**Kick-off: lunar volatiles prospecting rover, ground prototype**

Our field crews run prospecting trials for space agencies in dry quarries and deserts, with equipment that we build and repair ourselves. They need an unmanned rover that drives to a marked spot, draws volatiles out of the soil beneath its body and analyses them there. We'll build two a year.

**Driving**
- Ready to drive it weighs no more than 60 kg, and it carries a further 30 kg of payload.
- Fully loaded it climbs, crosses and parks on 20° slopes, also with its power off.
- It covers 300 m in an hour, turns on the spot and can move sideways onto a sampling point.
- All wheels stay loaded when one stands 200 mm above the rest.
- The body can settle onto the soil or rise to 250 mm of clearance. It keeps any height without power.

**Sampling and sensing**
- Gas must come from at least 100 mm down; the scientists want 200 mm.
- The mass spectrometer is given: 130 x 115 x 100 mm, four M4 threads on a 36 mm square, and a 6 mm gas inlet 10.5 mm from their centre.
- The laser scanner is given: 103 mm across, 72 mm high, one 1/4-20 thread and two 4 mm dowel holes 88.9 mm apart. It looks forward.
- The survey cameras stand at least 0.9 m above the ground while driving, and can look around and down.

**Supply and safety**
- 24 V system, 180 W average, three hours on a charge.
- One button on the body stops all motion and heating, but leaves the computer running.

**Field use**
- Abrasive dust everywhere; no rain.
- It stands on a van floor 1.2 m by 1.2 m.
- The battery comes out without disturbing the payload or the electronics.
- A damaged wheel can be exchanged on site with its drives and wiring.

The designer's answer:

**What the wheels have to carry**

I start with mass, because it sizes every drive. Adding up the layout gives about 68 kg, not 60, so I size for 68 + 30 = 98 kg, or 961 N. On the level that is 240 N a wheel. On a 20° slope, with the centre of mass assumed 0.45 m up, the lower pair takes 66%, or 317 N each. When the rover stands diagonally, its lowest wheel takes about 355 N.

Six wheels would ride more smoothly, but each corner with its leg, steering and wheel weighs about 7 kg. I stay with four. To keep all four loaded I could let the leg motors level the body all the time, which costs power and needs ground sensing. Instead the two legs on each side share a passive rocker, and a bar across the rear links both rockers, so the body takes their mean angle. A differential gearbox would do the same, but it would fill the middle of the body, where the battery and boards belong. One wheel raised 200 mm tilts its rocker asin(200/812) = 14°. Half of that appears against the body, and the stops allow 20°.

Each rocker turns on a steel shaft, 30 mm outside and 24 mm inside, in two bearings 46 mm apart. Half the weight, 481 N, acts 197 mm outside the outer bearing: 95 N m over 1,565 mm³ is 60 MPa. The housing sits on a 10 mm side plate of 6061. There the moment is 481 N x 233 mm = 112 N m, of which 83 N m bends the plate just above the pivot. The 72 mm left beside the bore sees 70 MPa. A 5 mm plate would see 280 MPa and yield.

**Raising the body without holding current**

Vertical slides with 300 mm of travel would stand taller than the body. A swinging leg 210 mm long, going 54° up and 38° down, gives 210 x (sin 54° + sin 38°) = 299 mm. A parallel link keeps the steering axis upright.

Lifting 317 N on a level leg takes 67 N m, and the diagonal case of 355 N takes 75 N m. A planetary drive would be held by its brake alone. A single-start worm with a lead angle of 3.2° locks itself as long as friction stays above about 0.055. With 46 teeth and some 39% efficiency the motor's gearhead must give 75 / (46 x 0.39) = 4.2 N m, and it has 6. The drive is rated at 65 N m with a 100 N m peak, so lifting a full load on the steepest slope runs above rating, for up to 92 / 6 = 15 s; the motor's heat is to be tested.

The gearbox hangs on a turned motor tube bolted to the rocker block. At the block the lowest wheel's load bends that joint with 355 N x 366 mm = 130 N m, or about 134 N m with the sideways load on a diagonal slope. Of six M4 screws on a 54 mm circle the most loaded then sees 2 x 134 / (6 x 0.027) = 1.7 kN.

**Wheels and steering**

The climb takes 961 N x sin 20° x 0.131 m / 4 = 10.8 N m a wheel. The drive is rated at 15 N m, which leaves room for rolling resistance of about 14% of the load; its peak is 30 N m. The motor lies inside a hollow axle, and the hub runs on two 45 mm bearings around it. A spring brake of 0.1 N m acts through 400:1, while parking needs 0.027 N m at the motor.

A smooth rubber tyre grips loose soil poorly, and a solid disc is heavy. I take two aluminium hoops, 32 wire spokes, a thin PET band against sinking and 16 folded grousers 14 mm high. At peak torque each spoke's pull changes by 30 N m / (32 x 25.4 mm) = 37 N.

The steering axis passes through the middle of the tread, so driving forces don't turn the wheel. Turning on the spot needs about 0.8 x 317 N x 27 mm = 7 N m against 15 rated. The bracket therefore reaches over the wheel and down its outside. That makes the rover 1,022 mm wide over the motor covers.

**Getting gas out of the ground**

Carrying soil to an oven loses volatiles on the way. I heat the core where it stands: a hollow auger encloses it, a 15 W heater sits in its middle, and the gas rises through a filter and the hollow spindle to a manifold under the spectrometer. The spectrometer bolts to the manifold, so it rides with the drill and the gas path needs no hose.

The feed pushes with 300 N. At 4 mm/s that is 1.2 W, or about 5 W through the lead screw, from a 10 W motor. With the body on the soil, 68 x 9.81 x 323 / 453 = 476 N would lift the front wheels, so the controller must cap the feed's 500 N peak by its force cells. The drill motor gives 1.3 x 100/36 = 3.6 N m at the spindle, against 3 rated. The stroke is 152 mm. The tip starts 4.5 mm above the spoil hood's rim, so it reaches 147 mm. For 200 mm the auger would grow by some 50 mm, but the spectrometer already ends 5.5 mm under the deck.

Dust is held back by a bellows round the auger, gaiters on the differential rods and sealed bearings in rockers, legs, steering and wheels.

**Making two a year**

Nothing here pays for tooling. The body is a frame of plate and flat bar with screwed 1.5 mm skins of 5052. A folded shell would need fewer screws, but a dented side couldn't be changed on its own. Plates and skins are laser-cut, so odd openings cost nothing extra. Gear housings, clevises and brackets are milled from 6061 blocks, with the worm's two bearing seats bored in one pass. Shafts, wheel hubs and flanges are turned. Shafts and worms are 42CrMo4; the auger, its spindle, the heater's sheath and the manifold are stainless. Motor and cable covers and most camera mounts are sintered nylon, which needs no draft. Bearings, gearmotors, worm wheels and sensors are bought.

The survey cameras ride on a 35 mm mast with two geared servos. Even with all 0.53 kg of cameras and lamps at the front lens, 128 mm out, tilting them needs 0.67 N m against 1.5. The scanner stands on a folded shelf at the front, on its screw and dowels.

Leads leave five sockets on each side, hang in loops past the rocker and follow the legs. They part at the wall and at each motor, so a corner comes off with its wiring. The two leg motors of a side share one plug at the wall.

The drill slide goes in before the rear frame closes the body. Pivots, walls and floor follow, then rockers, battery and boards, deck, corners, sensors and mast. In service, eight screws free the rear panel, and once its plug, two thumb screws and the stop they hold are off, the battery slides out under the boards.

**Against the brief**

- Mass 60 kg: missed, about 68 kg by estimate. The four legs and their gearboxes are the price of the adjustable height. Will the buyer take 68 kg, plus what the larger battery and the missing seals add?
- Payload 30 kg: met. The sections worked above carry it: 60 MPa in the shaft, where tempered 42CrMo4 yields at 650, 70 in the plate, where 6061-T6 yields at 276, and 1.7 kN on M4 screws that class 8.8 lets us tighten to 4 kN. Its frame is screwed from outside to four M6 threads in the upper rails, two on each side and 324 mm apart. On friction alone it could slide off, as a 20° slope pulls it with 30 x 9.81 x sin 20° = 101 N. Shock loads are to be tested.
- 20° slope: torque and brakes meet it on firm ground; loose soil to be tested. Facing straight up, down or across, it won't tip while the centre of mass lies midway between the axles and below 0.87 m, even with the legs swung fully up and the wheelbase at its shortest. Standing diagonally, its highest wheel then lifts from 639 x 806 / (2 x 1,028 x tan 20°) = 688 mm. The 0.45 m assumed must be confirmed with the payload on.
- 300 m in an hour: met, 45°/s gives 0.103 m/s, or 370 m.
- Turning and moving sideways: met at driving height, with ±90° of steering. With a leg above 42° its wheel stands beside the gearbox, and the controller must hold it straight.
- One wheel 200 mm up: met, 7° of 20° with level legs and 9° with the wheelbase at its shortest.
- Height: met on level ground, from the soil, with only 2 mm of travel to spare, to 297 mm under the hood's rim. Self-locking under vibration is to be tested. So that no hand is crushed beneath if it fails, the leg motors have the wheels' brakes too: 75 / 46 / 80 = 0.02 N m would then reach a motor, and its brake holds 0.1. With them the motors are 133 mm long and leave 4 mm between their ends in the rocker block. The stop circuit carries 2.1 A, where the wheels' brakes alone would take 1.1 A, and has a 3 A fuse.
- Sampling depth: 100 mm not shown. The tip reaches 147 mm, but the heater then spans 26 to 126 mm, so shallower gas mixes in. A shorter heater must be worked out, and the gas yield is to be tested; the wanted 200 mm missed. Is that enough for the buyer, or may the body grow some 50 mm taller, and heavier?
- Spectrometer and scanner: both fit their given interfaces, with M4 screws on a 36 mm square and the inlet at 10.5 mm, and a 1/4-20 screw between dowels 88.9 mm apart.
- Cameras: met with the legs level, where the lowest lens position is 1.07 m. Pan is ±170°, and the two cameras tilt 40° and 60° down.
- Three hours: missed once the battery is aged or cold; 25.2 V x 22 Ah = 554 Wh gives 3.1 h from a new battery. There is no reserve for age or cold. A larger battery must provide it, its size still to be worked out; that adds mass and lifts the boards. The electronics may draw 5.6 A x 24 V = 134 W; whether the drives and the heater average less than the other 46 W must be worked out too.
- Stop button: met by the circuit. It drops all sixteen drives and the heater and closes the brakes of wheels and legs, while the computer stays on. Whether the camera head sinks once its servo has no power is to be tested.
- Van floor: met, 1,022 by 1,074 mm.
- Battery and corner exchange: met. The battery, 216 mm wide, passes a 256 mm opening; a corner comes off with two clamp screws, a link pin and two wall plugs.
- Dust: missed at the service panel and the plain bushes, the rest to be tested. Filter foam closes the deck box's cable notch and vent, which would stand open without it, and the fixed panels and the hatch are to be bedded in silicone, which isn't in the model yet. The service panel needs a gasket, but at its foot it laps the wall by only 0.5 mm, so that edge has to be worked out. So have seals for the plain bushes in knuckles, links and the differential's bracket, as a link has only 0.25 mm of room on each side. The foam makes the box run warmer, so its computer's temperature is to be tested in desert sun.

The worm wheel sits on two opposite keys. At the 100 N m peak a single one would press its bronze with about 180 MPa, above its yield. A lower current limit wouldn't cure it, as the diagonal lift's 75 N m would still mean 135 MPa, hardly below yield. Two keys never share quite evenly; counted as one and a half, they bring this down to 120 and 90 MPa. Between their seats the shaft keeps a core of 13 mm, which sees 116 MPa in shear with 50 N m going to each side. Shocks through the leg are to be tested.

The model below doesn't have the larger battery, the shorter heater, the silicone, the service panel's gasket and the bushes' seals yet. Next:

1. Work out the heater's length, the service panel's gasket and the bushes' seals, and enter the silicone; release waits for them.
2. Size and fit the battery; release waits for it too.
3. Ask the buyer; only the answer on mass holds up release.

design.py (build123d, millimetres) builds the pieces and their assembly, and ends with product, the parts list, where each made piece names the folder of its shop programs. Its other words: bodies: what moves as one, the first standing still; joins: how the copies of a body hold; joints: a tree, each at 0 in the pose drawn; stops: copies that meet at the end of a range; loops: pins that close a linkage; couples: gears, screws, belts and cables; rolls: how it runs on the floor; cables: drawn only; order: each copy with the way it comes from, and how far; show: about six seconds of the product at work; along: threaded on before the wire is fixed; slings: cloth or cord fast to two bodies; bends: pressed aside as the other moves; yearly: how many are made in a year; spec: the ratings, loads, sizes and flows of such a product; drives: what moves each axis; tools: tool points with their payload; tolerances: datums, sizes and fits that matter, by piece. Part 1 of 6:

FILE: design.py
"""Lunar volatiles prospecting rover, ground prototype. x to its left, y to its rear, z up."""
import functools
import math
from collections import defaultdict

from build123d import *


EAST, NORTH, UP = Vector(1, 0, 0), Vector(0, 1, 0), Vector(0, 0, 1)
WEST, SOUTH, DOWN = -EAST, -NORTH, -UP
LEAD_IN, BEARING_PRESS, DOWEL_PRESS, DOWEL_PLAY = 0.5, 0.02, 0.03, 0.03  # chamfer of seats; interference of a bearing and of a dowel in aluminium; play of a dowel's free end
INCH_QUARTER = 6.35  # 1/4-20 UNC
PITCH = {1.8: 0.35, 2.5: 0.45, 3: 0.5, 4: 0.7, 5: 0.8, 6: 1, INCH_QUARTER: 1.27, 8: 1.25, 10: 1.5}
CLEAR = {2.5: 2.9, 3: 3.4, 4: 4.5, 5: 5.5, 6: 6.6, 8: 9}
CAP_HEAD = {2.5: (4.5, 2), 3: (5.5, 2.5), 4: (7, 3), 5: (8.5, 4), 6: (10, 5), INCH_QUARTER: (9.5, 5), 8: (13, 6)}  # head and key, ISO 4762
SHOULDER_SCREW = {8: (13, 5.5, 6, 11), 12: (18, 9, 10, 16)}  # head, its height, thread, its length, ISO 7379
SUNK_HEAD = 2.24  # head over thread, ISO 10642
TAPPING_PILOT = 2.3


def ring(radius, count, start=0, z=0):
    """Points evenly spaced on a circle about Z."""
    return [Vector(radius, 0, z).rotate(Axis.Z, start + 360 * i / count) for i in range(count)]


def ring_x(radius, count, start=0, x=0, z=0):
    return [Vector(x, p.X, p.Y + z) for p in ring(radius, count, start)]


def ring_y(radius, count, start=0, y=0, z=0):
    return [Vector(p.X, y, p.Y + z) for p in ring(radius, count, start)]


def both(*values):
    return [side * v for v in values for side in (-1, 1)]


def at(origin=(0, 0, 0), z=UP, x=None):
    """The place at origin whose Z axis is z."""
    return Plane(origin, x_dir=x, z_dir=z).location


def shifted(points, way, by):
    return [Vector(p) + way * by for p in points]


# Body
HALF_WIDTH, FRONT, REAR, BELLY, DECK = 190, -275, 255, 170, 520
SKIN = 1.5
MID_Y, HALF_LENGTH = (FRONT + REAR) / 2, (REAR - FRONT) / 2
FRAME_X, FRAME_Y = HALF_WIDTH - 2 * SKIN, HALF_LENGTH - 2 * SKIN
FRAME_LOW, FRAME_TOP = BELLY + SKIN, DECK - SKIN
END_THICK, END_MEMBER = 10, 15
RAIL_W, RAIL_H = 12, 20
RAIL_X, RAIL_INNER, RAIL_HALF = FRAME_X - RAIL_W / 2, FRAME_X - RAIL_W, FRAME_Y - END_THICK
RAIL_Z = (FRAME_LOW + RAIL_H / 2, FRAME_TOP - RAIL_H / 2)
DECK_BAND, FLOOR_BAND, DECK_NOSE_R, CORNER_LEG = 22, 24, 6, 20
SIDE_ROW = [54 * (i - 3.5) for i in range(8)]
PAYLOAD_ROW = both(162)  # M6 threads in the upper rails for the payload's frame
FLOOR_SIDE_ROW = [SIDE_ROW[i] for i in (0, 2, 5, 7)]
END_ROW = [58 * (i - 2.5) for i in range(6)]
FLOOR_END_ROW = [END_ROW[i] for i in (0, 2, 3, 5)]
END_ROW_Z = 506
CORNER_Z = (BELLY + FLOOR_BAND + DECK - DECK_BAND) / 2
CORNER_SIDE_HOLES, CORNER_END_HOLES, CORNER_END_X = (-100, 0, 100), both(75, 125), 180
MAST_Y, MAST_SCREW_X, MAST_SCREW_Y, MAST_FLANGE = -172, 33, 12, 5
MAST_BEAM = (40, 16)
CROSS_ROW = [0, *both(MID_Y - MAST_Y - MAST_SCREW_Y, MID_Y - MAST_Y + MAST_SCREW_Y)]
POST_X, BATTERY_RAIL_Y = 114, MID_Y + CROSS_ROW[-1]
SIDE_PLATE_T, SIDE_PLATE_HALF, SIDE_PLATE_SCREW = 10, 65, 54
SOCKET_Y, SOCKET_Z, WALL_SOCKET_DEPTH, WALL_PLUG_LENGTH = (61, 22, -10, -42, -88), 482, 12, 26
SWITCH_AT = (-146, 480)  # the left wall is like the right one
PATCH, PATCH_T, PATCH_Y, PATCH_Z, FRONT_PATCH_AT = (58, 44), 0.5, (-210, 185), 474, Vector(99, 0, 377)
HATCH_AT, HATCH_R = Vector(-95, -88, DECK), 67
HATCH_SCREWS = [HATCH_AT + p for p in ring(61, 3, 0)]
MAST_SCREWS = [Vector(x, y, 0) for x in both(MAST_SCREW_X) for y in both(MAST_SCREW_Y)]
LUG_Z, LUG_T = CORNER_Z + 100, 2.5
SERVICE_HALF, SERVICE_LOW, SERVICE_TOP, SERVICE_LAP = 128, 195.5, 385, 14  # opening in the rear wall for battery and boards
SERVICE_SCREWS = [*[Vector(x, 0, 215 + 78 * i) for x in both(SERVICE_HALF + SERVICE_LAP / 2) for i in range(3)], *[Vector(x, 0, SERVICE_TOP + SERVICE_LAP / 2) for x in both(45)]]
CLINCH_HOLE = 5.4  # for M4 clinch nuts

# Deck box and what it holds
BOX_HALF, BOX_FRONT, BOX_REAR, BOX_TOP, BOX_EDGE, BOX_SHEET = 183, 0, 225, 642, 15, 1
BOX_FOOT, RADIATOR_HALF, RADIATOR_SEAM = 10, 97, 40
RADIATOR_Z, BOX_STRIP_Z, BOX_SKIRT_Z = (6, 78), (79, 94), (3, 14)
NOTCH_X, NOTCH_HALF, NOTCH_HIGH = -42, 23, 29
NOTCH_LEADS = ((-55, 536, 5), (-49, 534, 5), (-42, 533, 3), (-34, 536, 5), (-45, 542, 3), (-39, 542, 3), (-28, 541, 4), (-27, 535, 2.5))  # x, z and diameter, as the harness runs through the notch
COMPUTER_AT, NETWORK_AT, INERTIAL_AT, GROMMET_AT = Vector(75, 125, DECK), Vector(-105, 160, DECK), Vector(0, 35, DECK), Vector(-105, 55, DECK)
COMPUTER_SCREWS = [Vector(x, y, 0) for x in both(60) for y in both(40)]
NETWORK_SCREWS, INERTIAL_SCREWS = [Vector(x, 0, 0) for x in both(35)], [Vector(x, 0, 0) for x in both(15)]
GROMMET_HOLE = 40

# Front and rear fittings; y runs inward from the end frame's outer face
BEAM_Z = 424
SHELF_X, SHELF_HALF, SHELF_DEPTH, SHELF_TOP, SHELF_T = -42, 73, 106, 448, 3
SHELF_SCREWS = [Vector(SHELF_X + x, 0, BEAM_Z) for x in both(55)]
SCANNER_Y, TRACKER_Z, TRACKER_SCREW = -59, 428, 25
SCANNER_DOWELS = [Vector(x, 0, 0) for x in both(44.45)]  # with one 1/4-20 screw, the mount of a 103 mm scanner
FLOOD_AT, FLOOD_HALF, FLOOD_HEIGHT, FLOOD_DEPTH, FLOOD_TILT = Vector(6, -SKIN, 303), 73, 92, 55, 18
FLOOD_SCREWS = [Vector(x, 0, z) for x in both(65) for z in both(36)]
FLOOD_MODULE_SCREWS = [Vector(x, 0, 0) for x in both(40)]
ARM_X, ARM_HALF, ARM_T = 146, 24, 8
ARM_SCREWS = [Vector(ARM_X + x, 0, BEAM_Z) for x in both(14)]
ARM_CAMERA = Pos(ARM_X, -66, 402) * Rot(23, 0, 0)
ARM_CAMERA_SCREWS = [Vector(0, -30, 0), Vector(0, -75, 0)]
DOUBLER_X, DOUBLER_SCREWS, BAND_SEAM = (-120, -36), [Vector(-79 + 25 * i, 0, 203) for i in (-1, 0, 1)], 1.5
PILOT_LAMP_AT, DATA_PLUG_AT = Vector(126, 0, 472), Vector(156, 0, 212)
FRONT_LEAD_HOLES = [Vector(-160, 0, 470), Vector(ARM_X, 0, 452), Vector(25, 0, 374)]
FLOOD_LEAD_AT = Vector(-8, -20, FLOOD_HEIGHT / 2)
STOP_BUTTON_AT, CHARGE_AT = Vector(60, 0, 420), Vector(-60, 0, 420)

# Rocker; x runs outward
ROCKER_X, ROCKER_Z, ROCKER_RANGE = 262, 265, 20
BLOCK_R, BLOCK_PAD, BLOCK_HALF, BLOCK_BORE = 35, 36, 40, 44
BLOCK_TUBE_CIRCLE, BLOCK_SHAFT_CIRCLE = 27, 24
SKID_SCREWS = [Vector(-12, y, -BLOCK_R) for y in both(18)]
PIVOT_IN, PIVOT_OUT, PIVOT_FLANGE, PIVOT_R, PIVOT_CIRCLE = 156, 211, 6, 29, 36
PIVOT_BORE, PIVOT_RECESS_R, PIVOT_RECESS_Z = 21.5, 25, (PIVOT_IN + 12, PIVOT_OUT - 12)  # lightening between the bearings' shoulders
SHAFT_BORE, SHAFT_WIDE_BORE, SHAFT_STEP = 20, 24, 161  # the rocker shaft keeps its thick wall under the hexagon
ROCKER_BEARING = (30, 47, 9)
ROCKER_SEAT_R = (ROCKER_BEARING[1] - BEARING_PRESS) / 2
LEVER_X, LEVER_T, LEVER_LENGTH, LEVER_LEAN, LEVER_HALF, LEVER_FORK, LEVER_HEX, HEX_PLAY = 142, 12, 100, 22, 11, 80, 26, 0.09
BUFFER, BUFFER_RADIUS = (30, 4, 16), 88
BUFFER_ANGLE, STOP_WAY = LEVER_FORK / 2 - ROCKER_RANGE, UP.rotate(Axis.X, LEVER_LEAN - LEVER_FORK / 2)
STOP_BLOCK_SPAN, STOP_BLOCK_T, STOP_BLOCK_SCREWS, STOP_BLOCK_SUNK = (70, 107), 25, (81, 97), 10

# Differential, behind the deck box
BAR_Y, BAR_Z, BAR_T, BAR_EAR_Z, BALL_HALF, BAR_PIN = 332, 522, 16, 498, 10, 50  # at full swing its ends stay a finger's 25 mm clear of the body
ROD_X = LEVER_X - BALL_HALF
LEVER_TIP = Vector(0, 0, LEVER_LENGTH).rotate(Axis.X, LEVER_LEAN) + UP * ROCKER_Z
ROD_SPAN = Vector(0, BAR_Y, BAR_EAR_Z) - LEVER_TIP
ROD_D, ROD_END_REACH = 10, 26
ROD_AT_WALL, ROD_HOLE = LEVER_TIP + ROD_SPAN * ((MID_Y + FRAME_Y - LEVER_TIP.Y) / ROD_SPAN.Y), 42
GAITER_R, GAITER_NECK, GAITER_FOLDS, GAITER_PITCH, GAITER_CUFF = (11, 18), 18, 8, 10, 12
BRACKET_LOW, BRACKET_TOP = BAR_Z - BAR_PIN + 2.2, BAR_Z - 2  # between the rims of its bushes, with 0.2 of end play
BRACKET_SCREWS = [Vector(x, 0, z) for x in END_ROW[2:4] for z in (486, END_ROW_Z)]

# Leg gearbox; the origin lies on the leg's axis
GEARBOX_Y, WORM_DROP = 196, 64
LEG_Z = ROCKER_Z + WORM_DROP
CASE_R, CASE_HALF, CASE_LENGTH, CASE_ROOM, COVER_T = 58, 28, 54, 49.5, 4
COVER_CIRCLE, WORM_CAP_CIRCLE = 53.5, 25
COVER_INSIDE, COVER_POCKET_R, COVER_WEB = -22, (24, 46), 3  # lightening round the bearing's boss
WORM_MODULE, WHEEL_TEETH, WORM_D, WORM_FACE, WHEEL_FACE, WHEEL_TIP = 2, 46, 35.8, 20, 20, 48.75
WORM_ANGLE = math.degrees(math.asin(WORM_MODULE / WORM_D))
WORM_LEAD = math.pi * WORM_MODULE / math.cos(math.radians(WORM_ANGLE))
WORM_ROOT, WORM_TIP = WORM_D / 2 - 1.25 * WORM_MODULE, WORM_D / 2 + WORM_MODULE
WORM_GAP = WORM_LEAD / 2 - 2.5 * WORM_MODULE * math.tan(math.radians(20)) + 0.1
WORM_RUN_OUT, WORM_NECK, WORM_COLLAR = 5, 11, 3  # the thread ends on cones that reach below its root; the necks' radius and the collars' width
BACKLASH = 0.1
WORM_BEARING, LEG_BEARING = (20, 42, 12), (20, 37, 9)
WORM_SEAT, LEG_SEAT = WORM_BEARING[1] - BEARING_PRESS, LEG_BEARING[1] - BEARING_PRESS
WORM_SHOULDER, LEG_SHOULDER = 40, 15
MOTOR_WEB = 7
TUBE_LENGTH = GEARBOX_Y - CASE_LENGTH - BLOCK_HALF
TUBE_RECESS_R, TUBE_RECESS_Z = 23.5, (34, TUBE_LENGTH - 35)  # lightening
TUBE_DOWELS = (Vector(0, -WORM_CAP_CIRCLE, 0), Vector(0, -BLOCK_TUBE_CIRCLE, TUBE_LENGTH))  # they clock the gearbox to the block

# Gearmotor of wheels, steering and legs
MOTOR_R, MOTOR_CIRCLE, MOTOR_PILOT, MOTOR_SHAFT, MOTOR_KEY, MOTOR_KEY_TO = 19, 15.5, 22, 12, 4, 7.8
LEG_BRAKE = 15  # it lies behind the leg motor's socket
MOTOR_LENGTH = {"Wheel": 126, "Steering": 98, "Leg": 118 + LEG_BRAKE}  # the wheels' motors have brakes, or they would creep on a 20 degree slope; the legs' have them so that the body can't sink on a hand
PLUG_D, PLUG_LENGTH, PLUG_THREAD, PLUG_FROM_TAIL, PLUG_PASSAGE = 12, 32, (10, 7, 1), 13, 13  # thread: across, long, pitch
MOTOR_SOCKET = {"Wheel": at((17, 0, PLUG_FROM_TAIL - MOTOR_LENGTH["Wheel"]), EAST), "Steering": at((26, 0, -70)), "Leg": at((-17, 0, PLUG_FROM_TAIL + LEG_BRAKE - MOTOR_LENGTH["Leg"]), WEST)}
LEG_PLUG_Y = GEARBOX_Y - CASE_LENGTH - MOTOR_WEB - MOTOR_LENGTH["Leg"] + LEG_BRAKE + PLUG_FROM_TAIL

# Leg and knuckle
LEG_LENGTH, LINK_RISE, LEG_UP, LEG_DOWN = 210, 80, 54, 38
LEG_HALF_HEIGHT, CLEVIS_HALF, LEG_PLATE_T, LEG_HUB_T, LEG_SHAFT_D = 25, 33, 8, 21, 20
LEG_HUB_X = CLEVIS_HALF + LEG_PLATE_T
LEG_WASHER_X = LEG_HUB_X + LEG_HUB_T - 3
KEY_W, KEY_DEPTH, KEY_RISE = 6, 3.5, 2.8  # DIN 6885
HUB_SCREWS = [Vector(0, 45, z) for z in both(16)]
CLEVIS_SCREWS = [Vector(0, 130, 0), *[Vector(0, 168, z) for z in both(15)]]
CLEVIS_START, CLEVIS_END, FORK_HALF, EYE_R = 116, 184, 17, 21
CLEVIS_WINDOW_Y, CLEVIS_WINDOW = 149, 25  # lightening behind the leg plates
LOWER_TUBE_D, UPPER_TUBE_D, BUSH_D, PIN_D, PIN_HALF, LINK_T = 28, 18, 32, 8, 15, 8
LEG_STOP_AT, LEG_STOP_D, LEG_STOP_LENGTH, TOOTH_ANGLE = Vector(0, LEG_LENGTH - 31, 13), 10, 60, 41  # the upright meets this pin about a degree past each end of the leg's range
CLAMP_LOW, CLAMP_SLIT, CLAMP_SEAT = -25, 3.5, 7.5
CLAMP_SCREWS = [Vector(x, CLAMP_SEAT, -19.5) for x in both(7.5)]

# Steering; the origin lies on the steering axis at the floor
TRACK_HALF = 403
STEER_OFFSET = TRACK_HALF - ROCKER_X
STEER_R, STEER_LOW, STEER_TOP, CAP_TOP = 40, 303, 424, 474
SLANT = ((STEER_R, 345), (-18, STEER_TOP))
STEER_BEARING, STEER_BEARING_Z, MOTOR_PLATE_Z, MOTOR_PLATE_T = (25, 42, 9), (305, 353), 368, 4
STEER_SEAT_R = (STEER_BEARING[1] - BEARING_PRESS) / 2
STEER_POCKET, MOTOR_PLATE_SCREW, CAP_SCREW_Z = (43, 68), 26.5, 388
LOWER_SOCKET, UPPER_SOCKET, SPINDLE_CIRCLE, SPINDLE_FLANGE, SPINDLE_SUNK = 21, 23, 18, 46, 4
STOP_POST_X, STOP_SCREW_ANGLE, STOP_SCREW_Z = 45, 103, 309
CAP_NOTCH_Z, CAP_EYE_Z, CAP_RECESS_ANGLE, CAP_RECESS_Z = 359, 492, 55, 388

# Wheel; the origin lies where the steering axis meets the axle
WHEEL_R, WHEEL_HALF = 131, 57
BRACKET_T, BRACKET_IN, BRACKET_R = 15, 67, 19
BRACKET_OUT, BRACKET_HIGH = BRACKET_IN + BRACKET_T, STEER_LOW - 1 - WHEEL_R
CHANNEL_HALF, CHANNEL_DEPTH = 30, 7
WEB_HALF, WEB_Z, WEB_T = 27, (48, 122), 5  # lightening under the cable cover
AXLE_CIRCLE, AXLE_FACE = 28, -23
MOTOR_COVER_SCREWS = [Vector(BRACKET_OUT, 0, -33), *[Vector(BRACKET_OUT, y, 36) for y in both(32)]]
CABLE_COVER_SCREWS = [Vector(BRACKET_OUT, y, 84) for y in both(35)]
WHEEL_PLUG_X = AXLE_FACE + MOTOR_LENGTH["Wheel"] - PLUG_FROM_TAIL
CONDUIT_Z, CONDUIT_RIBS, CONDUIT_PITCH = 116, 46, 4
WHEEL_BEARING, WHEEL_SHOULDER = (45, 58, 7), 15
WHEEL_SEAT_R = (WHEEL_BEARING[1] - BEARING_PRESS) / 2
FLANGE_R, FLANGE_IN, FLANGE_OUT, DRUM_R, DRUM_BORE, TIE_CIRCLE = 56, 35, 38, 47.5, 45, 39
DRUM_RECESS_R, DRUM_RECESS_Z = 46, both(29)  # lightening between the flanges' spigots
DRIVE_CIRCLE, HUB_CAP_OUT = 12.5, 49
HOOP_WEB, HOOP_WIDTH, HOOP_SEAT, HOOP_BORE, HOOP_HOLE_R, HOOP_HOLES = 2.5, 17, 115, 113, 123, 80
GROUSERS, GROUSER_T, GROUSER_BEND, GROUSER_HOLES, BAND_T, BAND_HALF, BAND_WRAP, BAND_HOLE = 16, 3, 7.5, 9, 1.5, 54, 359.5, 9
SPOKE_PAIRS, PAIR_PHASE, PAIR_HALF, SPOKE_SKEW = 8, 11.25, 2.5, 16.5  # degrees; the two spokes of a pair part toward the hub
SPOKE_D, SPOKE_HOLE, SPOKE_CIRCLE, SPOKE_RISE, ELBOW_R, ELBOW_LEG = 1.6, 2.1, 52, 6, 2.3, 1.6
SPOKE_THREAD, SPOKE_HEAD, NIPPLE_LENGTH = 1.8, (3, 1), 12

# Mast and head; the head looks along -y
MAST_R, MAST_WALL, MAST_LOW, MAST_TOP = 17.5, 2, 525, 1024
FOOT_R, FOOT_TOP, COLLAR_LOW = 20.5, DECK + 34, 999
MAST_END_R, MAST_GLUE = 17.25, 0.1  # the tube's turned ends, and their glue line
MAST_PIN, MAST_PIN_Z = (4, 40), 543
PAN, TILT, SECOND_TILT = 52, 22, 20
BASE_R, BASE_LOW, BASE_UNDER, BASE_TOP, TABLE_TOP, COLLAR_CIRCLE, COLLAR_SCREW_Z = 61, 1017, 1029, 1035, 1046, 29, 1008
TILT_AT = Vector(0, 22, 1118)
PAN_BEARING, FOOT_BLEND = (25, 37, 7), 7
COLLAR_SCREWS = ring(23, 4, 0, COLLAR_SCREW_Z)
YOKE_HALF, YOKE_T = 25, 2
YOKE_BACK_Y, YOKE_BACK_Z = 58, (1049, 1104)
YOKE_BACK_SCREWS = [Vector(x, YOKE_BACK_Y, 1076) for x in both(18)]
SERVO_HALF, SERVO_NOSE, SERVO_TAIL, SERVO_DEPTH, HORN_CIRCLE = 14.25, 11.25, 35.25, 34, 7
SERVO_HOLES = [Vector(x, 31, 0) for x in both(11)]
CARRIER_SCREWS = [Vector(x, y, TABLE_TOP) for x in both(20) for y in (-12, 26)]
YOKE_SCREWS = [Vector(0, y, 1054) for y in (-4, 16, 33)]
HOLDER_UNDER, PLATFORM_Z, FIELD_CAMERA_SCREWS = 10, 16, [Vector(0, -58, 0), Vector(0, -88, 0)]
HOLDER_X, HOLDER_FLOOR, HOLDER_SCREWS = -52, 15, [Vector(0, -12, 0), Vector(0, 25, 0)]
LAMP_BOARD, LAMP_AT, LAMP_HOLE_X, SPOT_Y = (68, 34), Vector(-24, -87, 39), 29, -45
RADIO_AT, RADIO_R, STRAP_Z = Vector(0, 41, 578), 18, 651
RADIO_LENGTH, RADIO_FLUTES, RADIO_TWIST = 120, 8, 150

# Sampler and its slide
SLIDE_Y, DRILL_Y, STROKE = -230, -130, 152
GUIDE_X, GUIDE_D, GUIDE_BLOCK_T, GUIDE_BLOCK_HALF, GUIDE_SCREW_X = 42, 12, 18, 54, 21
BALL_BUSH, BALL_BUSH_SEAT = (21, 30), 21.03  # LM12UU
CARRIAGE_LOW, CARRIAGE_TOP, SPINDLE_BLOCK_Z, CELL_Z = 342, 415, 356, 364
GUIDE_BLOCK_Z = (CARRIAGE_LOW - STROKE - GUIDE_BLOCK_T, CARRIAGE_TOP)
FEED_CIRCLE, FEED_PITCH, NUT_SCREW = 13, 2, 12
HOME_AT, HOME_SWITCH, HOME_GAP, HOME_FLAG = Vector(GUIDE_X, -21, 0), (6.5, 30), 0.3, (8, 16)  # the switch stands back from the stop by the gap; its flag is a steel pin
CELL_X, CELL_HOLES = 34, (-203, -192, -136, -125)
MANIFOLD_Z, ANALYSER_Z, MANIFOLD_HALF, MANIFOLD_PILOT, MANIFOLD_SUNK, ANALYSER_SHIFT = 390, 413, 24, 2.5, 13, 30
CHAMBER_D, CHAMBER_TOP, SEAL_DEPTH = 21, MANIFOLD_Z + 7, 4
GAS_OUTLET, GAS_OUTLET_D, GAS_OUTLET_DEPTH, ORIFICE_X, RING_GROOVE = Vector(10.5, 0, 0), 6, 7, 9.3, (8, 12, 1.15)  # for an O-ring 8 x 1.5
PORT_THREAD, PORT_WASHER = 9, 1
MANIFOLD_SCREWS = [Vector(x, y, 0) for x in both(18) for y in both(18)]
DRILL_BEARING, DRILL_BEARING_Z = (20, 32, 7), (357, 378)
DRILL_SEAT, PINION_BORE = DRILL_BEARING[1] - BEARING_PRESS, 6.03
GEAR_TEETH, PINION_TEETH, GEAR_Z, GEAR_FACE = 100, 36, 346, 8
DRILL_MOTOR_Y, DRILL_MOTOR_CIRCLE = (GEAR_TEETH + PINION_TEETH) / 2, 10
NOSE_R, SPINDLE_LOW, SPINDLE_BORE, DRILL_KEY = 13, 330, 16, (3, 1.8, 1.4)  # the key: its width, and its depth in spindle and gear
SHELL_TIP, SHELL_R, SHELL_MOUTH, SHELL_BORE = 172, 14, 22, 25  # the core lies loose behind the narrow mouth, and leaves 19 mm of head space at full depth
FLIGHT_R, FLIGHT_PITCH, FLIGHT_GAP, FLIGHT_Z = 17, 8, 6, (186, 323)  # at full depth the flights still reach the surface
FLIGHT_RUN_OUT = 2  # the flight ends on a cone at each end
SHELL_SEAT, SHELL_SEAL_Z, SHELL_SCREW_Z, SHELL_SCREW_TIP = 2 * NOSE_R + 0.05, 333, 338.5, NOSE_R - 2.2  # the seal is an O-ring 23 x 1.5
SHEATH_D, SHEATH_BORE, SHEATH_SEAT, SHEATH_PRESS = 10, 6, 9.5, 0.03
POINT_Z, SHEATH_Z, POINT_SPIGOT = SHELL_TIP + 8, (SHELL_TIP + 18, CHAMBER_TOP + 9), 4
HEATER, HEATER_Z, HEATER_LEAD_Z = (5.8, 100), SHEATH_Z[0] + POINT_SPIGOT, ANALYSER_Z - 4
FILTER, FILTER_BORE, FILTER_PRESS = (20, 3), SHEATH_D + 0.15, 0.09  # across and thick
FILTER_SEAT = FILTER[0] - FILTER_PRESS
STEADY, STEADY_PRESS = (10.3, 18, 10), 0.03  # bore, seat and length
STEADY_Z, STEADY_HOLES, STEADY_HOLE = SPINDLE_LOW + FILTER[1] + 1, ring(7, 6), 1.5
AUGER_HOLE, BELLOWS_R, BELLOWS_FOLDS, WIPER_R, WIPER_T, BRUSH_T = 40, (50, 68), 9, 26, 3, 1.5
BELLOWS_SCREWS = [Vector(x, y, 0) for y in both(DRILL_Y - CELL_HOLES[0]) for x in both(CELL_X)]
HOOD_R, HOOD_WALL, HOOD_ROOF, HOOD_FLANGE, HOOD_HOLE = 47, 1.5, FLIGHT_Z[0], 2.5, 98  # it holds 96 cm3, and a hole lifts 79 at most
BELLY_CAMERA_AT, BELLY_HOLDER, LENS_Z = Vector(-110, -62, FRAME_LOW), (34, 18), 16
WINDOW_GLASS, WINDOW_Z, WINDOW_SEAL, BEZEL_D, BEZEL_SUNK = (40, 5), 7, (32, 3, 2), 60, 3  # the seal: its bore, and its thickness free and squeezed
BELLY_SCREWS, BEZEL_SCREWS = [Vector(x, y, 0) for x in both(27) for y in both(27)], ring(25, 3, 30)
BELLY_CAMERA_SCREWS = [Vector(0, 20, LENS_Z + z) for z in (33, 58)]

# Battery and boards
TRAY_T, TRAY_HALF, POST_HEIGHT = 2, 121, 70
TRAY_Z = FRAME_LOW + RAIL_H
BOARD_TRAY_Z = TRAY_Z + TRAY_T + POST_HEIGHT
BATTERY_HALF, BATTERY_FRONT, BATTERY_REAR, BATTERY_HIGH = 108, -24, 187, 66
STRIP_X, STRIP_T, PAD_T = 98, 3, 6
BATTERY_Z = TRAY_Z + TRAY_T + STRIP_T
BATTERY_STOP_Y = BATTERY_REAR + 4  # it squeezes its pad by a third
THUMB_SCREWS = [Vector(x, BATTERY_STOP_Y + 18, 0) for x in both(70)]
BATTERY_SOCKET, BATTERY_PLUG_LENGTH = Vector(17, BATTERY_REAR, 46), 26
POSTS = [Vector(x, y, 0) for x in both(POST_X) for y in (MID_Y, BATTERY_RAIL_Y)]
REGULATOR_AT, REGULATOR, REGULATOR_SCREWS = Vector(118, -121, FRAME_LOW), (65, 98, 35), [Vector(x, y, 0) for x in both(26) for y in both(42)]
BOARD, POWER_BOARD, BOARD_T, BOARD_CORNER, STANDOFF = (104, 68), (140, 104), 1.6, 2, 8
BOARD_HOLES, POWER_HOLES = [Vector(x, y, 0) for x in both(47) for y in both(29)], [*[Vector(x, y, 0) for x in both(65) for y in both(47)], Vector(3, 47, 0), Vector(12, -35, 0)]
DRIVE_BOARD_AT, SAMPLER_BOARD_AT, POWER_BOARD_AT = [Pos(x, y, 0) for y in (6, 78) for x in both(55)], Pos(-73, 168, 0) * Rot(0, 0, 90), Pos(37, 168, 0)
MOTOR_PLUGS, BUS_PLUG = [Vector(x, 25) for x in (-26, 3.5, 29)], Vector(-28, -27)  # on the drive and sampler boards
HOME_PLUG, CELL_PLUGS = Vector(5.5, -28), [Vector(x, -28) for x in (19, 34)]  # on the sampler board
RAIL_COLUMNS = (-51, -24, 3)  # on the power board: right corners, left corners, sampler and servos
OUTLETS = [Vector(x, y) for x in RAIL_COLUMNS for y in (-23, -34)][:5]
BATTERY_PLUG, LAMP_PLUG = Vector(-37.5, 43), Vector(20, 0)
SMALL_PLUGS = {"Stop button": Vector(-54, -47), "Drive switch": Vector(-44, -47), "Pilot lamp": Vector(-34, -47), "Floodlight": Vector(-24, -47), "Ethernet switch": Vector(-14, -47),
               "Computer": Vector(3, -47), "Servos": Vector(24, -46), "Analyser": Vector(42, -47), "Lamps": Vector(52, -47), "Main switch": Vector(48, 45), "Regulator": Vector(52, 34)}


# ---------------------------------------------------------------- features

def outline(points):
    """A face through (x, y) or (x, y, corner radius)."""
    corners, edges = [], []
    for before, p, after in zip(points[-1:] + points, points, points[1:] + points[:1]):
        v = Vector(*p[:2])
        a, b = (Vector(*before[:2]) - v).normalized(), (Vector(*after[:2]) - v).normalized()
        if len(p) > 2:
            half = math.radians(a.get_angle(b)) / 2
            corners.append((v + a * (p[2] / math.tan(half)), v + (a + b).normalized() * (p[2] / math.sin(half) - p[2]), v + b * (p[2] / math.tan(half))))
        else:
            corners.append((v, None, v))
    for (start, middle, end), following in zip(corners, corners[1:] + corners[:1]):
        if middle is not None:
            edges.append(Edge.make_three_point_arc(start, middle, end))
        if (following[0] - end).length > 1e-6:
            edges.append(Edge.make_line(end, following[0]))
    face = Face(Wire(edges))
    return face if face.normal_at().Z > 0 else -face


def chamfered(profile):
    """The corners of a turned profile; a third number is that corner's chamfer."""
    corners = []
    for before, p, after in zip(profile[-1:] + profile, profile, profile[1:] + profile[:1]):
        v = Vector(*p[:2])
        ends = [v + (Vector(*q[:2]) - v).normalized() * p[2] for q in (before, after)] if len(p) > 2 else [v]
        corners += [(e.X, e.Y) for e in ends]
    return corners


def turn(profile, mode=Mode.ADD):
    """Revolves a profile of (radius, z) about Z."""
    revolve(Plane.XZ * outline(chamfered(profile)), Axis.Z, mode=mode)


def block(x, y, z, mode=Mode.ADD, radius=0):
    """A box between pairs of coordinates, with its upright edges rounded."""
    corner = (radius,) if radius else ()
    extrude(Plane.XY.offset(z[0]) * outline([(x[i], y[j], *corner) for i, j in ((0, 0), (1, 0), (1, 1), (0, 1))]), z[1] - z[0], mode=mode)


def prism(plane, points, span, mode=Mode.ADD):
    """An outline on a plane, extruded between two heights above it."""
    extrude(plane.offset(span[0]) * outline(points), span[1] - span[0], dir=plane.z_dir, mode=mode)


def rod(start, way, d, length, mode=Mode.ADD):
    add(Solid.make_cylinder(d / 2, length, Plane(start, z_dir=way)), mode=mode)


def hole(points, way, steps):
    """Holes from each point along way; steps are (diameter, depth)."""
    section = [(0, steps[0][1]), *[(d / 2, depth) for d, depth in steps], *([(0, steps[-1][1])] if steps[-1][0] else [])]
    tool = Solid.revolve(Plane.XZ * outline(section), 360, Axis.Z)
    add([at(p, way) * tool for p in points], mode=Mode.SUBTRACT)


def drill(points, way, d, depth, blind=False):
    hole(points, way, [(d, 0), (d, depth), *([(0, depth + 0.3 * d)] if blind else [])])


def seat(points, way, d, depth):
    """A fitting bore with a lead-in."""
    hole(points, way, [(d + 2 * LEAD_IN, 0), (d, LEAD_IN), (d, depth)])


def ream(points, way, d, depth):
    """Blind dowel holes; the drill runs a little deeper than the reamer."""
    core = round(d - 0.2, 1)
    hole(points, way, [(d, 0), (d, depth), (core, depth), (core, depth + 0.7), (0, depth + 0.7 + 0.18 * core)])


def tap(points, way, size, depth):
    """Blind threads; the core hole runs three pitches deeper."""
    core, end = size - PITCH[size], depth + 3 * PITCH[size]
    hole(points, way, [(size, 0), (size, depth), (core, depth), (core, end), (0, end + 0.3 * core)])


def countersink(points, way, size, depth):
    hole(points, way, [(SUNK_HEAD * size, 0), (CLEAR[size], (SUNK_HEAD * size - CLEAR[size]) / 2), (CLEAR[size], depth)])


def counterbore(points, way, size, sunk, depth):
    wide = CAP_HEAD[size][0] + 1
    hole(points, way, [(wide, 0), (wide, sunk), (CLEAR[size], sunk), (CLEAR[size], depth)])


def recess(radius, span):
    """Widens a bore along Z between two heights."""
    rod((0, 0, span[0]), UP, 2 * radius, span[1] - span[0], Mode.SUBTRACT)


def keyway(width, to, span):
    """A broached keyway on the +x side of a bore along Z."""
    block((0, to), both(width / 2), span, Mode.SUBTRACT)


def keyseat(z, length, width, floor):
    """A milled keyseat on the +x side of a shaft along Z."""
    prism(Plane.YZ, [(i * width / 2, z + j * length / 2, width / 2) for i, j in ((-1, -1), (1, -1), (1, 1), (-1, 1))], (floor, floor + 10), Mode.SUBTRACT)


def flange(root, out, up, width, t, r, leg):
    """Folds a flange up at right angles. root: the middle of the edge, on the inside face; leg: its length past the bend, or its outline."""
    side, k = Plane(root, x_dir=out, z_dir=out.cross(up)), math.sqrt(0.5)
    bend = Face(Wire([Edge.make_three_point_arc((0, 0), (r * k, r - r * k), (r, r)), Edge.make_line((r, r), (r + t, r)),
                      Edge.make_three_point_arc((r + t, r), ((r + t) * k, r - (r + t) * k), (0, -t)), Edge.make_line((0, -t), (0, 0))]))
    extrude(side.offset(-width / 2) * bend, width, dir=side.z_dir)
    points = leg if isinstance(leg, list) else [(-width / 2, 0), (width / 2, 0), (width / 2, leg, 2), (-width / 2, leg, 2)]
    prism(Plane(Vector(root) + out * r + up * r, x_dir=up.cross(out), z_dir=out), points, (0, t))


def gear_face(module, teeth):
    """Involute teeth, 20 degrees, with a tooth on +x."""
    pitch_r, pressure = module * teeth / 2, math.radians(20)
    base, root, tip = pitch_r * math.cos(pressure), pitch_r - 1.25 * module, pitch_r + module

    def half(r):
        a = math.acos(min(base / r, 1))
        return math.degrees(math.pi / 2 / teeth - BACKLASH / 2 / pitch_r + math.tan(pressure) - pressure - math.tan(a) + a)

    edges = []
    for i in range(teeth):
        rise, fall, after = ([Vector(r, 0).rotate(Axis.Z, 360 * k / teeth + side * half(r)) for r in (root, pitch_r, tip)] for k, side in ((i, -1), (i, 1), (i + 1, -1)))
        edges += [Edge.make_three_point_arc(*rise), Edge.make_line(rise[2], fall[2]), Edge.make_three_point_arc(*fall[::-1]), Edge.make_line(fall[0], after[0])]
    return Face(Wire(edges))


def helical_groove(section, lead, start, turns):
    """Cuts a right-hand groove of a section (radius, z about its middle) that starts on +x at height start."""
    path = Wire(Edge.make_helix(lead, lead, section[0][0]))
    one = Solid.sweep(Plane.XZ * outline(section), path, is_frenet=True)
    for i in range(turns):
        add(Pos(0, 0, start + i * lead) * one, mode=Mode.SUBTRACT, clean=False)


ACROSS = Plane((0, 0, 0), x_dir=EAST, z_dir=SOUTH)  # outlines in (x, z), extruded toward -y


# ---------------------------------------------------------------- body

END_FACE_SCREWS = [*[Vector(x, 0, END_ROW_Z) for x in END_ROW], *[Vector(x, 0, RAIL_Z[0]) for x in FLOOR_END_ROW],
                   *[Vector(x, 0, CORNER_Z + z) for x in both(CORNER_END_X) for z in CORNER_END_HOLES]]
RAIL_END_SCREWS = [Vector(x, 0, z) for x in both(RAIL_X) for z in RAIL_Z]
GUIDE_SCREWS = [Vector(x, 0, z + GUIDE_BLOCK_T / 2) for x in both(GUIDE_SCREW_X) for z in GUIDE_BLOCK_Z]
WINDOW_X, WINDOW_LOW, WINDOW_TOP = FRAME_X - END_MEMBER, FRAME_LOW + RAIL_H, END_ROW_Z - 7


def end_frame(windows, tapped, sunk):
    with BuildPart() as frame:
        prism(ACROSS, [(-FRAME_X, FRAME_LOW), (FRAME_X, FRAME_LOW), (FRAME_X, FRAME_TOP - 3), (-FRAME_X, FRAME_TOP - 3)], (-END_THICK, 0))
        for window in windows:
            prism(ACROSS, [(x, z, 6) for x, z in window], (-END_THICK, 0), Mode.SUBTRACT)
        drill(END_FACE_SCREWS + tapped, NORTH, 4, END_THICK)
        countersink(RAIL_END_SCREWS + sunk, NORTH, 4, END_THICK)
        for side in (-1, 1):
            tap([(side * FRAME_X, END_THICK / 2, CORNER_Z + z) for z in CORNER_SIDE_HOLES], WEST * side, 4, 10.5)
    return frame.part


def make_front_frame():
    """With a beam for the sensors and the drill slide"""
    upper = [(-WINDOW_X, BEAM_Z + 8), (WINDOW_X, BEAM_Z + 8), (WINDOW_X, WINDOW_TOP), (-WINDOW_X, WINDOW_TOP)]
    lower = [(-WINDOW_X, WINDOW_LOW), (-120, WINDOW_LOW), (-112, 211), (-46, 211), (-38, WINDOW_LOW), (WINDOW_X, WINDOW_LOW), (WINDOW_X, BEAM_Z - 8), (-WINDOW_X, BEAM_Z - 8)]
    return end_frame([upper, lower], SHELF_SCREWS + ARM_SCREWS + DOUBLER_SCREWS, GUIDE_SCREWS)


def make_rear_frame():
    """With a pad for the differential bracket"""
    window = [(-WINDOW_X, WINDOW_LOW), (WINDOW_X, WINDOW_LOW), (WINDOW_X, WINDOW_TOP), (55, WINDOW_TOP), (42, BRACKET_LOW), (-42, BRACKET_LOW), (-55, WINDOW_TOP), (-WINDOW_X, WINDOW_TOP)]
    return end_frame([window], BRACKET_SCREWS[::2], [])


def make_rail():
    with BuildPart() as rail:
        Box(RAIL_W, 2 * RAIL_HALF, RAIL_H)
        drill([(RAIL_W / 2, y, 0) for y in SIDE_ROW], WEST, 4, RAIL_W)
        tap([(RAIL_W / 2, y, 0) for y in PAYLOAD_ROW], WEST, 6, 6.5)
        drill([(RAIL_W / 2, y, 0) for y in both(SIDE_PLATE_SCREW)], WEST, 6, RAIL_W)
        countersink([(RAIL_W / 2, y, 0) for y in CROSS_ROW], WEST, 5, RAIL_W)
        drill([(RAIL_W / 2, y, 0) for y in both(99, 117, 207, 225)], WEST, 12, RAIL_W)  # lightening
        for end in (-1, 1):
            tap([(0, end * RAIL_HALF, 0)], SOUTH * end, 4, 12)
    return rail.part


def make_cross_rail():
    with BuildPart() as rail:
        Box(2 * RAIL_INNER, RAIL_W, RAIL_H)
        drill([(x, 0, RAIL_H / 2) for x in both(POST_X)], DOWN, 5, RAIL_H)
        drill([(x, RAIL_W / 2, 0) for x in both(*range(9, 100, 18), 129, 147)], SOUTH, 12, RAIL_W)  # lightening
        for end in (-1, 1):
            tap([(end * RAIL_INNER, 0, 0)], WEST * end, 5, 15)
    return rail.part


def make_mast_beam():
    """Takes the mast's moment to the rails by two screws at each end"""
    width, high = MAST_BEAM
    with BuildPart() as beam:
        Box(2 * RAIL_INNER, width, high)
        drill(shifted(MAST_SCREWS, UP, high / 2), DOWN, 5, high)
        drill([(x, 0, high / 2) for x in (0, *both(*range(55, 140, 28)))], DOWN, 25, high)  # lightening
        for end in (-1, 1):
            tap([(end * RAIL_INNER, y, (high - RAIL_H) / 2) for y in both(MAST_SCREW_Y)], WEST * end, 5, 15)
    return beam.part


def make_side_plate():
    front, rear, notch = MID_Y - SIDE_PLATE_HALF, MID_Y + SIDE_PLATE_HALF, RAIL_W / 2 + 0.5
    with BuildPart() as plate:
        prism(Plane.YZ, [(front, FRAME_LOW + 1, 5), (rear, FRAME_LOW + 1, 5), (rear, FRAME_TOP - 1, 5), (front, FRAME_TOP - 1, 5)], (0, SIDE_PLATE_T))
        for z in RAIL_Z:
            block((0, SIDE_PLATE_T), (MID_Y - notch, MID_Y + notch), (z - RAIL_H / 2 - 0.5, z + RAIL_H / 2 + 0.5), Mode.SUBTRACT)
        for window in (((-48, 322), (-6, 322), (-6, 384), (34, 384), (40, 491), (-60, 491)), ((-55, 202), (35, 202), (35, 218), (-55, 218))):
            prism(Plane.YZ, [(y, z, 8) for y, z in window], (0, SIDE_PLATE_T), Mode.SUBTRACT)
        drill([(0, 0, ROCKER_Z)], EAST, 2 * PIVOT_R + 0.3, SIDE_PLATE_T)
        drill(ring_x(PIVOT_CIRCLE, 6, 30, z=ROCKER_Z), EAST, 5, SIDE_PLATE_T)
        drill([STOP_WAY * r + UP * ROCKER_Z for r in STOP_BLOCK_SCREWS], EAST, 8, SIDE_PLATE_T)
        drill([(0, MID_Y + y, z) for y in both(SIDE_PLATE_SCREW) for z in RAIL_Z], EAST, CLEAR[6], SIDE_PLATE_T)
    return plate.part


def make_side_wall():
    with BuildPart() as wall:
        block((0, SKIN), (MID_Y - FRAME_Y, MID_Y + FRAME_Y), (FRAME_LOW + 2, FRAME_TOP - 2))
        drill([(0, MID_Y + y, z) for row, z in zip((FLOOR_SIDE_ROW, SIDE_ROW), RAIL_Z) for y in row], EAST, CLEAR[4], SKIN)
        drill([(0, MID_Y + y, RAIL_Z[1]) for y in PAYLOAD_ROW], EAST, CLEAR[6], SKIN)
        drill([(0, MID_Y + y, CORNER_Z + z) for y in both(FRAME_Y - END_THICK / 2) for z in CORNER_SIDE_HOLES], EAST, CLEAR[4], SKIN)
        drill([(0, 0, ROCKER_Z)], EAST, 2 * PIVOT_R + 2, SKIN)
        drill([(0, y, SOCKET_Z) for y in SOCKET_Y], EAST, 16.4, SKIN)
        with Locations((0, *SWITCH_AT)):
            Box(4 * SKIN, 19.2, 12.9, mode=Mode.SUBTRACT)  # panel cut-out of a rocker switch
    return wall.part


def end_wall_blank():
    block(both(FRAME_X), (-SKIN, 0), (FRAME_LOW + 2, DECK - DECK_NOSE_R - SKIN - 0.5))
    drill(END_FACE_SCREWS, SOUTH, CLEAR[4], SKIN)


def make_front_wall():
    with BuildPart() as wall:
        end_wall_blank()
        drill(SHELF_SCREWS + ARM_SCREWS + DOUBLER_SCREWS, SOUTH, CLEAR[4], SKIN)
        drill([FLOOD_AT + p for p in FLOOD_SCREWS], NORTH, CLEAR[3], SKIN)
        drill([FLOOD_AT + p for p in FLOOD_MODULE_SCREWS], NORTH, CLEAR[4], SKIN)
        drill(FRONT_LEAD_HOLES, SOUTH, 14, SKIN)
        drill([PILOT_LAMP_AT], SOUTH, 5.2, SKIN)
        drill([DATA_PLUG_AT], SOUTH, 16.4, SKIN)
    return wall.part


def make_rear_wall():
    """With holes for the differential rods' gaiters and a service opening"""
    with BuildPart() as wall:
        end_wall_blank()
        drill(BRACKET_SCREWS[::2], SOUTH, CLEAR[4], SKIN)
        drill([(x, 0, ROD_AT_WALL.Z) for x in both(ROD_X)], SOUTH, ROD_HOLE, SKIN)
        drill([STOP_BUTTON_AT], SOUTH, 22.4, SKIN)
        drill([CHARGE_AT], SOUTH, 16.4, SKIN)
        prism(ACROSS, [(-SERVICE_HALF, SERVICE_LOW, 6), (SERVICE_HALF, SERVICE_LOW, 6), (SERVICE_HALF, SERVICE_TOP, 6), (-SERVICE_HALF, SERVICE_TOP, 6)], (0, SKIN), Mode.SUBTRACT)
        drill(SERVICE_SCREWS, SOUTH, CLINCH_HOLE, SKIN)
    return wall.part


def make_service_panel():
    """Covers the opening in the rear wall"""
    half, low, top = SERVICE_HALF + SERVICE_LAP, BELLY + FLOOR_BAND + 1, SERVICE_TOP + SERVICE_LAP
    with BuildPart() as panel:
        prism(ACROSS, [(-half, low, 5), (half, low, 5), (half, top, 5), (-half, top, 5)], (0, SKIN))
        drill(SERVICE_SCREWS, SOUTH, CLEAR[4], SKIN)
    return panel.part


def band_holes(side_row, side_z, end_row, end_z):
    for side in (-1, 1):
        drill([(side * HALF_WIDTH, MID_Y + y, side_z) for y in side_row], WEST * side, CLEAR[4], SKIN)
        drill([(x, MID_Y + side * HALF_LENGTH, end_z) for x in end_row], SOUTH * side, CLEAR[4], SKIN)


def make_deck():
    flat, leg = HALF_LENGTH - DECK_NOSE_R - SKIN, DECK_BAND - 2 * SKIN
    with BuildPart() as deck:
        block(both(FRAME_X), (MID_Y - flat, MID_Y + flat), (FRAME_TOP, DECK))
        for side in (-1, 1):
            flange((side * FRAME_X, MID_Y, FRAME_TOP), EAST * side, DOWN, 2 * flat, SKIN, SKIN,
                   [(-flat, 0), (flat, 0), (HALF_LENGTH, 8), (HALF_LENGTH, leg), (-HALF_LENGTH, leg), (-HALF_LENGTH, 8)])
            flange((0, MID_Y + side * flat, FRAME_TOP), NORTH * side, DOWN, 2 * FRAME_X, SKIN, DECK_NOSE_R, DECK_BAND - DECK_NOSE_R - SKIN)
        band_holes(SIDE_ROW, RAIL_Z[1], END_ROW, END_ROW_Z)
        for side in (-1, 1):
            drill([(side * HALF_WIDTH, MID_Y + y, RAIL_Z[1]) for y in PAYLOAD_ROW], WEST * side, CLEAR[6], SKIN)
        drill([p + Vector(0, MAST_Y, DECK) for p in MAST_SCREWS] + [(x, BOX_FRONT - BOX_FOOT, DECK) for x in both(POST_X)], DOWN, CLEAR[5], SKIN)
        drill([(x, BOX_REAR + BOX_FOOT, DECK) for x in both(POST_X)] + HATCH_SCREWS, DOWN, CLINCH_HOLE, SKIN)
        drill([HATCH_AT], DOWN, 2 * HATCH_R - 26, SKIN)
        drill([GROMMET_AT], DOWN, GROMMET_HOLE, SKIN)
        for centre, screws in ((COMPUTER_AT, COMPUTER_SCREWS), (NETWORK_AT, NETWORK_SCREWS), (INERTIAL_AT, INERTIAL_SCREWS)):
            drill([centre + p for p in screws], DOWN, CLEAR[4], SKIN)
    return deck.part


def make_floor():
    leg = FLOOR_BAND - 2 * SKIN
    with BuildPart() as floor:
        block(both(FRAME_X), (MID_Y - FRAME_Y, MID_Y + FRAME_Y), (BELLY, FRAME_LOW))
        for side in (-1, 1):
            flange((side * FRAME_X, MID_Y, FRAME_LOW), EAST * side, UP, 2 * FRAME_Y, SKIN, SKIN, leg)
        for side, start, end in ((1, -FRAME_X, FRAME_X), (-1, -FRAME_X, DOUBLER_X[1]), (-1, DOUBLER_X[1] + BAND_SEAM, FRAME_X)):  # the front band has a seam
            flange(((start + end) / 2, MID_Y + side * FRAME_Y, FRAME_LOW), NORTH * side, UP, end - start, SKIN, SKIN, leg)
        band_holes(FLOOR_SIDE_ROW, RAIL_Z[0], FLOOR_END_ROW, RAIL_Z[0])
        drill([(0, DRILL_Y, FRAME_LOW)], DOWN, HOOD_HOLE, SKIN)
        drill([p + Vector(0, DRILL_Y, FRAME_LOW) for p in BELLOWS_SCREWS], DOWN, CLEAR[4], SKIN)
        drill([REGULATOR_AT + p for p in REGULATOR_SCREWS], DOWN, CLEAR[4], SKIN)
        drill([BELLY_CAMERA_AT], DOWN, BEZEL_D + 1, SKIN)
        drill([BELLY_CAMERA_AT + p for p in BELLY_SCREWS], DOWN, CLEAR[3], SKIN)
    return floor.part


CORNER_HALF = (DECK - DECK_BAND - BELLY - FLOOR_BAND) / 2 - 0.5


def make_corner_angle():
    with BuildPart() as angle:
        block((0, CORNER_LEG), (0, SKIN), both(CORNER_HALF))
        block((0, SKIN), (0, CORNER_LEG), both(CORNER_HALF))
        drill([(HALF_WIDTH - CORNER_END_X, 0, z) for z in CORNER_END_HOLES], NORTH, CLEAR[4], SKIN)
        drill([(0, 2 * SKIN + END_THICK / 2, z) for z in CORNER_SIDE_HOLES], EAST, CLEAR[4], SKIN)
    return angle.part


def make_lifting_lug():
    with BuildPart() as lug:
        block((2 * LUG_T, 22), (-LUG_T, 0), both(38))
        flange((2 * LUG_T, -LUG_T, 0), WEST, SOUTH, 76, LUG_T, LUG_T, [(-38, 0), (38, 0), (29, 45, 4), (-29, 45, 4)])
        drill([(HALF_WIDTH - CORNER_END_X, 0, z) for z in both(25)], SOUTH, CLEAR[4], LUG_T)
        prism(Plane.YZ, [(-29 + p.X, 1.3 * p.Y, 3) for p in ring(13, 6, 30)], (0, LUG_T), Mode.SUBTRACT)
    return lug.part

def make_hatch():
    with BuildPart() as hatch:
        rod((0, 0, 0), UP, 2 * HATCH_R, SKIN)
        drill([p - HATCH_AT for p in HATCH_SCREWS], UP, CLEAR[4], SKIN)
    return hatch.part


def make_blanking_plate():
    with BuildPart() as plate:
        block(both(PATCH[0] / 2), both(PATCH[1] / 2), (0, PATCH_T), radius=1)
    return plate.part


def make_switch_plate():
    with BuildPart() as plate:
        add(make_blanking_plate())
        with Locations((0, SWITCH_AT[1] - PATCH_Z, 0)):
            Box(22, 16, 4 * PATCH_T, mode=Mode.SUBTRACT)
    return plate.part


def make_doubler():
    start, end = DOUBLER_X
    with BuildPart() as plate:
        prism(ACROSS, [(start, 195, 2), (end, 195, 2), (end, 224, 2), (start, 224, 2)], (0, SKIN))
        drill(DOUBLER_SCREWS, SOUTH, CLEAR[4], SKIN)
    return plate.part


# ---------------------------------------------------------------- deck box

BOX_MID, BOX_LENGTH, BOX_HEIGHT = (BOX_FRONT + BOX_REAR) / 2, BOX_REAR - BOX_FRONT, BOX_TOP - DECK
BOX_PANEL_TOP = BOX_HEIGHT - 2 * SKIN - 0.5


def notch(grow):
    half, high, r = NOTCH_HALF + grow, NOTCH_HIGH + grow, 10 + grow
    return [(NOTCH_X - half, 2 * BOX_SHEET), (NOTCH_X + half, 2 * BOX_SHEET), (NOTCH_X + half, high, r), (NOTCH_X - half, high, r)]


def make_box_end():
    foot = BOX_HALF - BOX_EDGE - 2
    with BuildPart() as panel:
        block(both(BOX_HALF - SKIN - BOX_SHEET - 0.5), (0, BOX_SHEET), (2 * BOX_SHEET, BOX_PANEL_TOP))
        for start, end in ((-foot, NOTCH_X - NOTCH_HALF - 4), (NOTCH_X + NOTCH_HALF + 4, foot)):
            flange(((start + end) / 2, 0, 2 * BOX_SHEET), DOWN, SOUTH, end - start, BOX_SHEET, BOX_SHEET, BOX_FOOT + 6)
        drill([(x, -BOX_FOOT, 0) for x in both(POST_X)], UP, CLEAR[5], BOX_SHEET)
        prism(ACROSS, notch(0), (-BOX_SHEET, 0), Mode.SUBTRACT)  # the box lifts off the mast's leads; at the rear, a vent
    return panel.part


def make_box_side():
    with BuildPart() as panel:
        block((-BOX_SHEET, 0), both(BOX_LENGTH / 2), (0, BOX_PANEL_TOP))
    return panel.part


def make_box_corner():
    with BuildPart() as angle:
        block((0, BOX_EDGE), (0, SKIN), (0, BOX_HEIGHT - BOX_EDGE - 0.5))
        block((0, SKIN), (0, BOX_EDGE), (0, BOX_HEIGHT - BOX_EDGE - 0.5))
    return angle.part


def make_box_lid():
    x, y = BOX_HALF - 2 * SKIN, BOX_LENGTH / 2 - SKIN
    with BuildPart() as lid:
        block(both(x), both(y), (-SKIN, 0))
        for side in (-1, 1):
            flange((side * x, 0, -SKIN), EAST * side, DOWN, 2 * y, SKIN, SKIN, BOX_EDGE - 2 * SKIN)
            flange((0, side * y, -SKIN), NORTH * side, DOWN, 2 * x, SKIN, SKIN, BOX_EDGE - 2 * SKIN)
    return lid.part


def box_plate(plane, along, high):
    with BuildPart() as plate:
        prism(plane, [(along[i], high[j], 2) for i, j in ((0, 0), (1, 0), (1, 1), (0, 1))], (0, SKIN))
    return plate.part


def make_radiator():
    return box_plate(Plane.YZ, (-RADIATOR_HALF, RADIATOR_SEAM - 1), RADIATOR_Z)


def make_short_radiator():
    return box_plate(Plane.YZ, (RADIATOR_SEAM + 1, RADIATOR_HALF), RADIATOR_Z)


def make_box_strip():
    return box_plate(Plane.YZ, both(RADIATOR_HALF), BOX_STRIP_Z)


def make_box_skirt():
    return box_plate(ACROSS, (NOTCH_X + NOTCH_HALF + 4, BOX_HALF - BOX_EDGE - 1), BOX_SKIRT_Z)


def make_short_box_skirt():
    return box_plate(ACROSS, (BOX_EDGE + 1 - BOX_HALF, NOTCH_X - NOTCH_HALF - 4), BOX_SKIRT_Z)


def make_vent_foam():
    """Filter foam that fills the edge trim and the gap under it"""
    wide, low = NOTCH_HALF + 4, 2 * BOX_SHEET
    with BuildPart() as foam:
        prism(ACROSS, notch(-2), (-5, 3))
        prism(ACROSS, [(NOTCH_X - wide, 0), (NOTCH_X + wide, 0), (NOTCH_X + wide, low), (NOTCH_X - wide, low)], (-5, 3))
    return foam.part


def make_lead_foam():
    """Slit with a knife below each hole, so that the box still lifts off the leads"""
    with BuildPart() as foam:
        add(make_vent_foam())
        for x, z, d in NOTCH_LEADS:
            drill([(x, -3, z - DECK)], NORTH, d + 0.2, 8)
    return foam.part


# ---------------------------------------------------------------- front fittings

def make_scanner_shelf():
    bend, under = 2 * SHELF_T, SHELF_TOP - SHELF_T
    half, length, middle = SHELF_HALF - bend, SHELF_DEPTH - 2 * bend, -SHELF_DEPTH / 2
    with BuildPart() as shelf:
        block(both(half), (-SHELF_DEPTH + bend, -bend), (under, SHELF_TOP))
        for side in (-1, 1):
            flange((0, middle + side * length / 2, under), NORTH * side, DOWN, 2 * half, SHELF_T, SHELF_T, 30)
            gusset = [(-51, 0), (51, 0), (51, 27), (-5, 27), (-30, 13), (-51, 13)]
            flange((side * half, middle, under), EAST * side, DOWN, length, SHELF_T, SHELF_T, [(-side * u * length / 102, v) for u, v in gusset])
        drill([p - EAST * SHELF_X for p in SHELF_SCREWS], SOUTH, CLEAR[4], SHELF_T)
        drill([(x, -SHELF_DEPTH, TRACKER_Z) for x in both(TRACKER_SCREW)], NORTH, CLEAR[3], SHELF_T)
        drill([(0, SCANNER_Y, SHELF_TOP)], DOWN, 6.8, SHELF_T)
        drill([p + Vector(0, SCANNER_Y, SHELF_TOP) for p in SCANNER_DOWELS], DOWN, 4 - DOWEL_PRESS, SHELF_T)
    return shelf.part


FLOOD_FACE = Plane(Vector(0, -FLOOD_DEPTH, 0), x_dir=EAST, z_dir=SOUTH.rotate(Axis.X, FLOOD_TILT))
PANE = (2 * FLOOD_HALF - 16, FLOOD_HEIGHT - 18, 3)
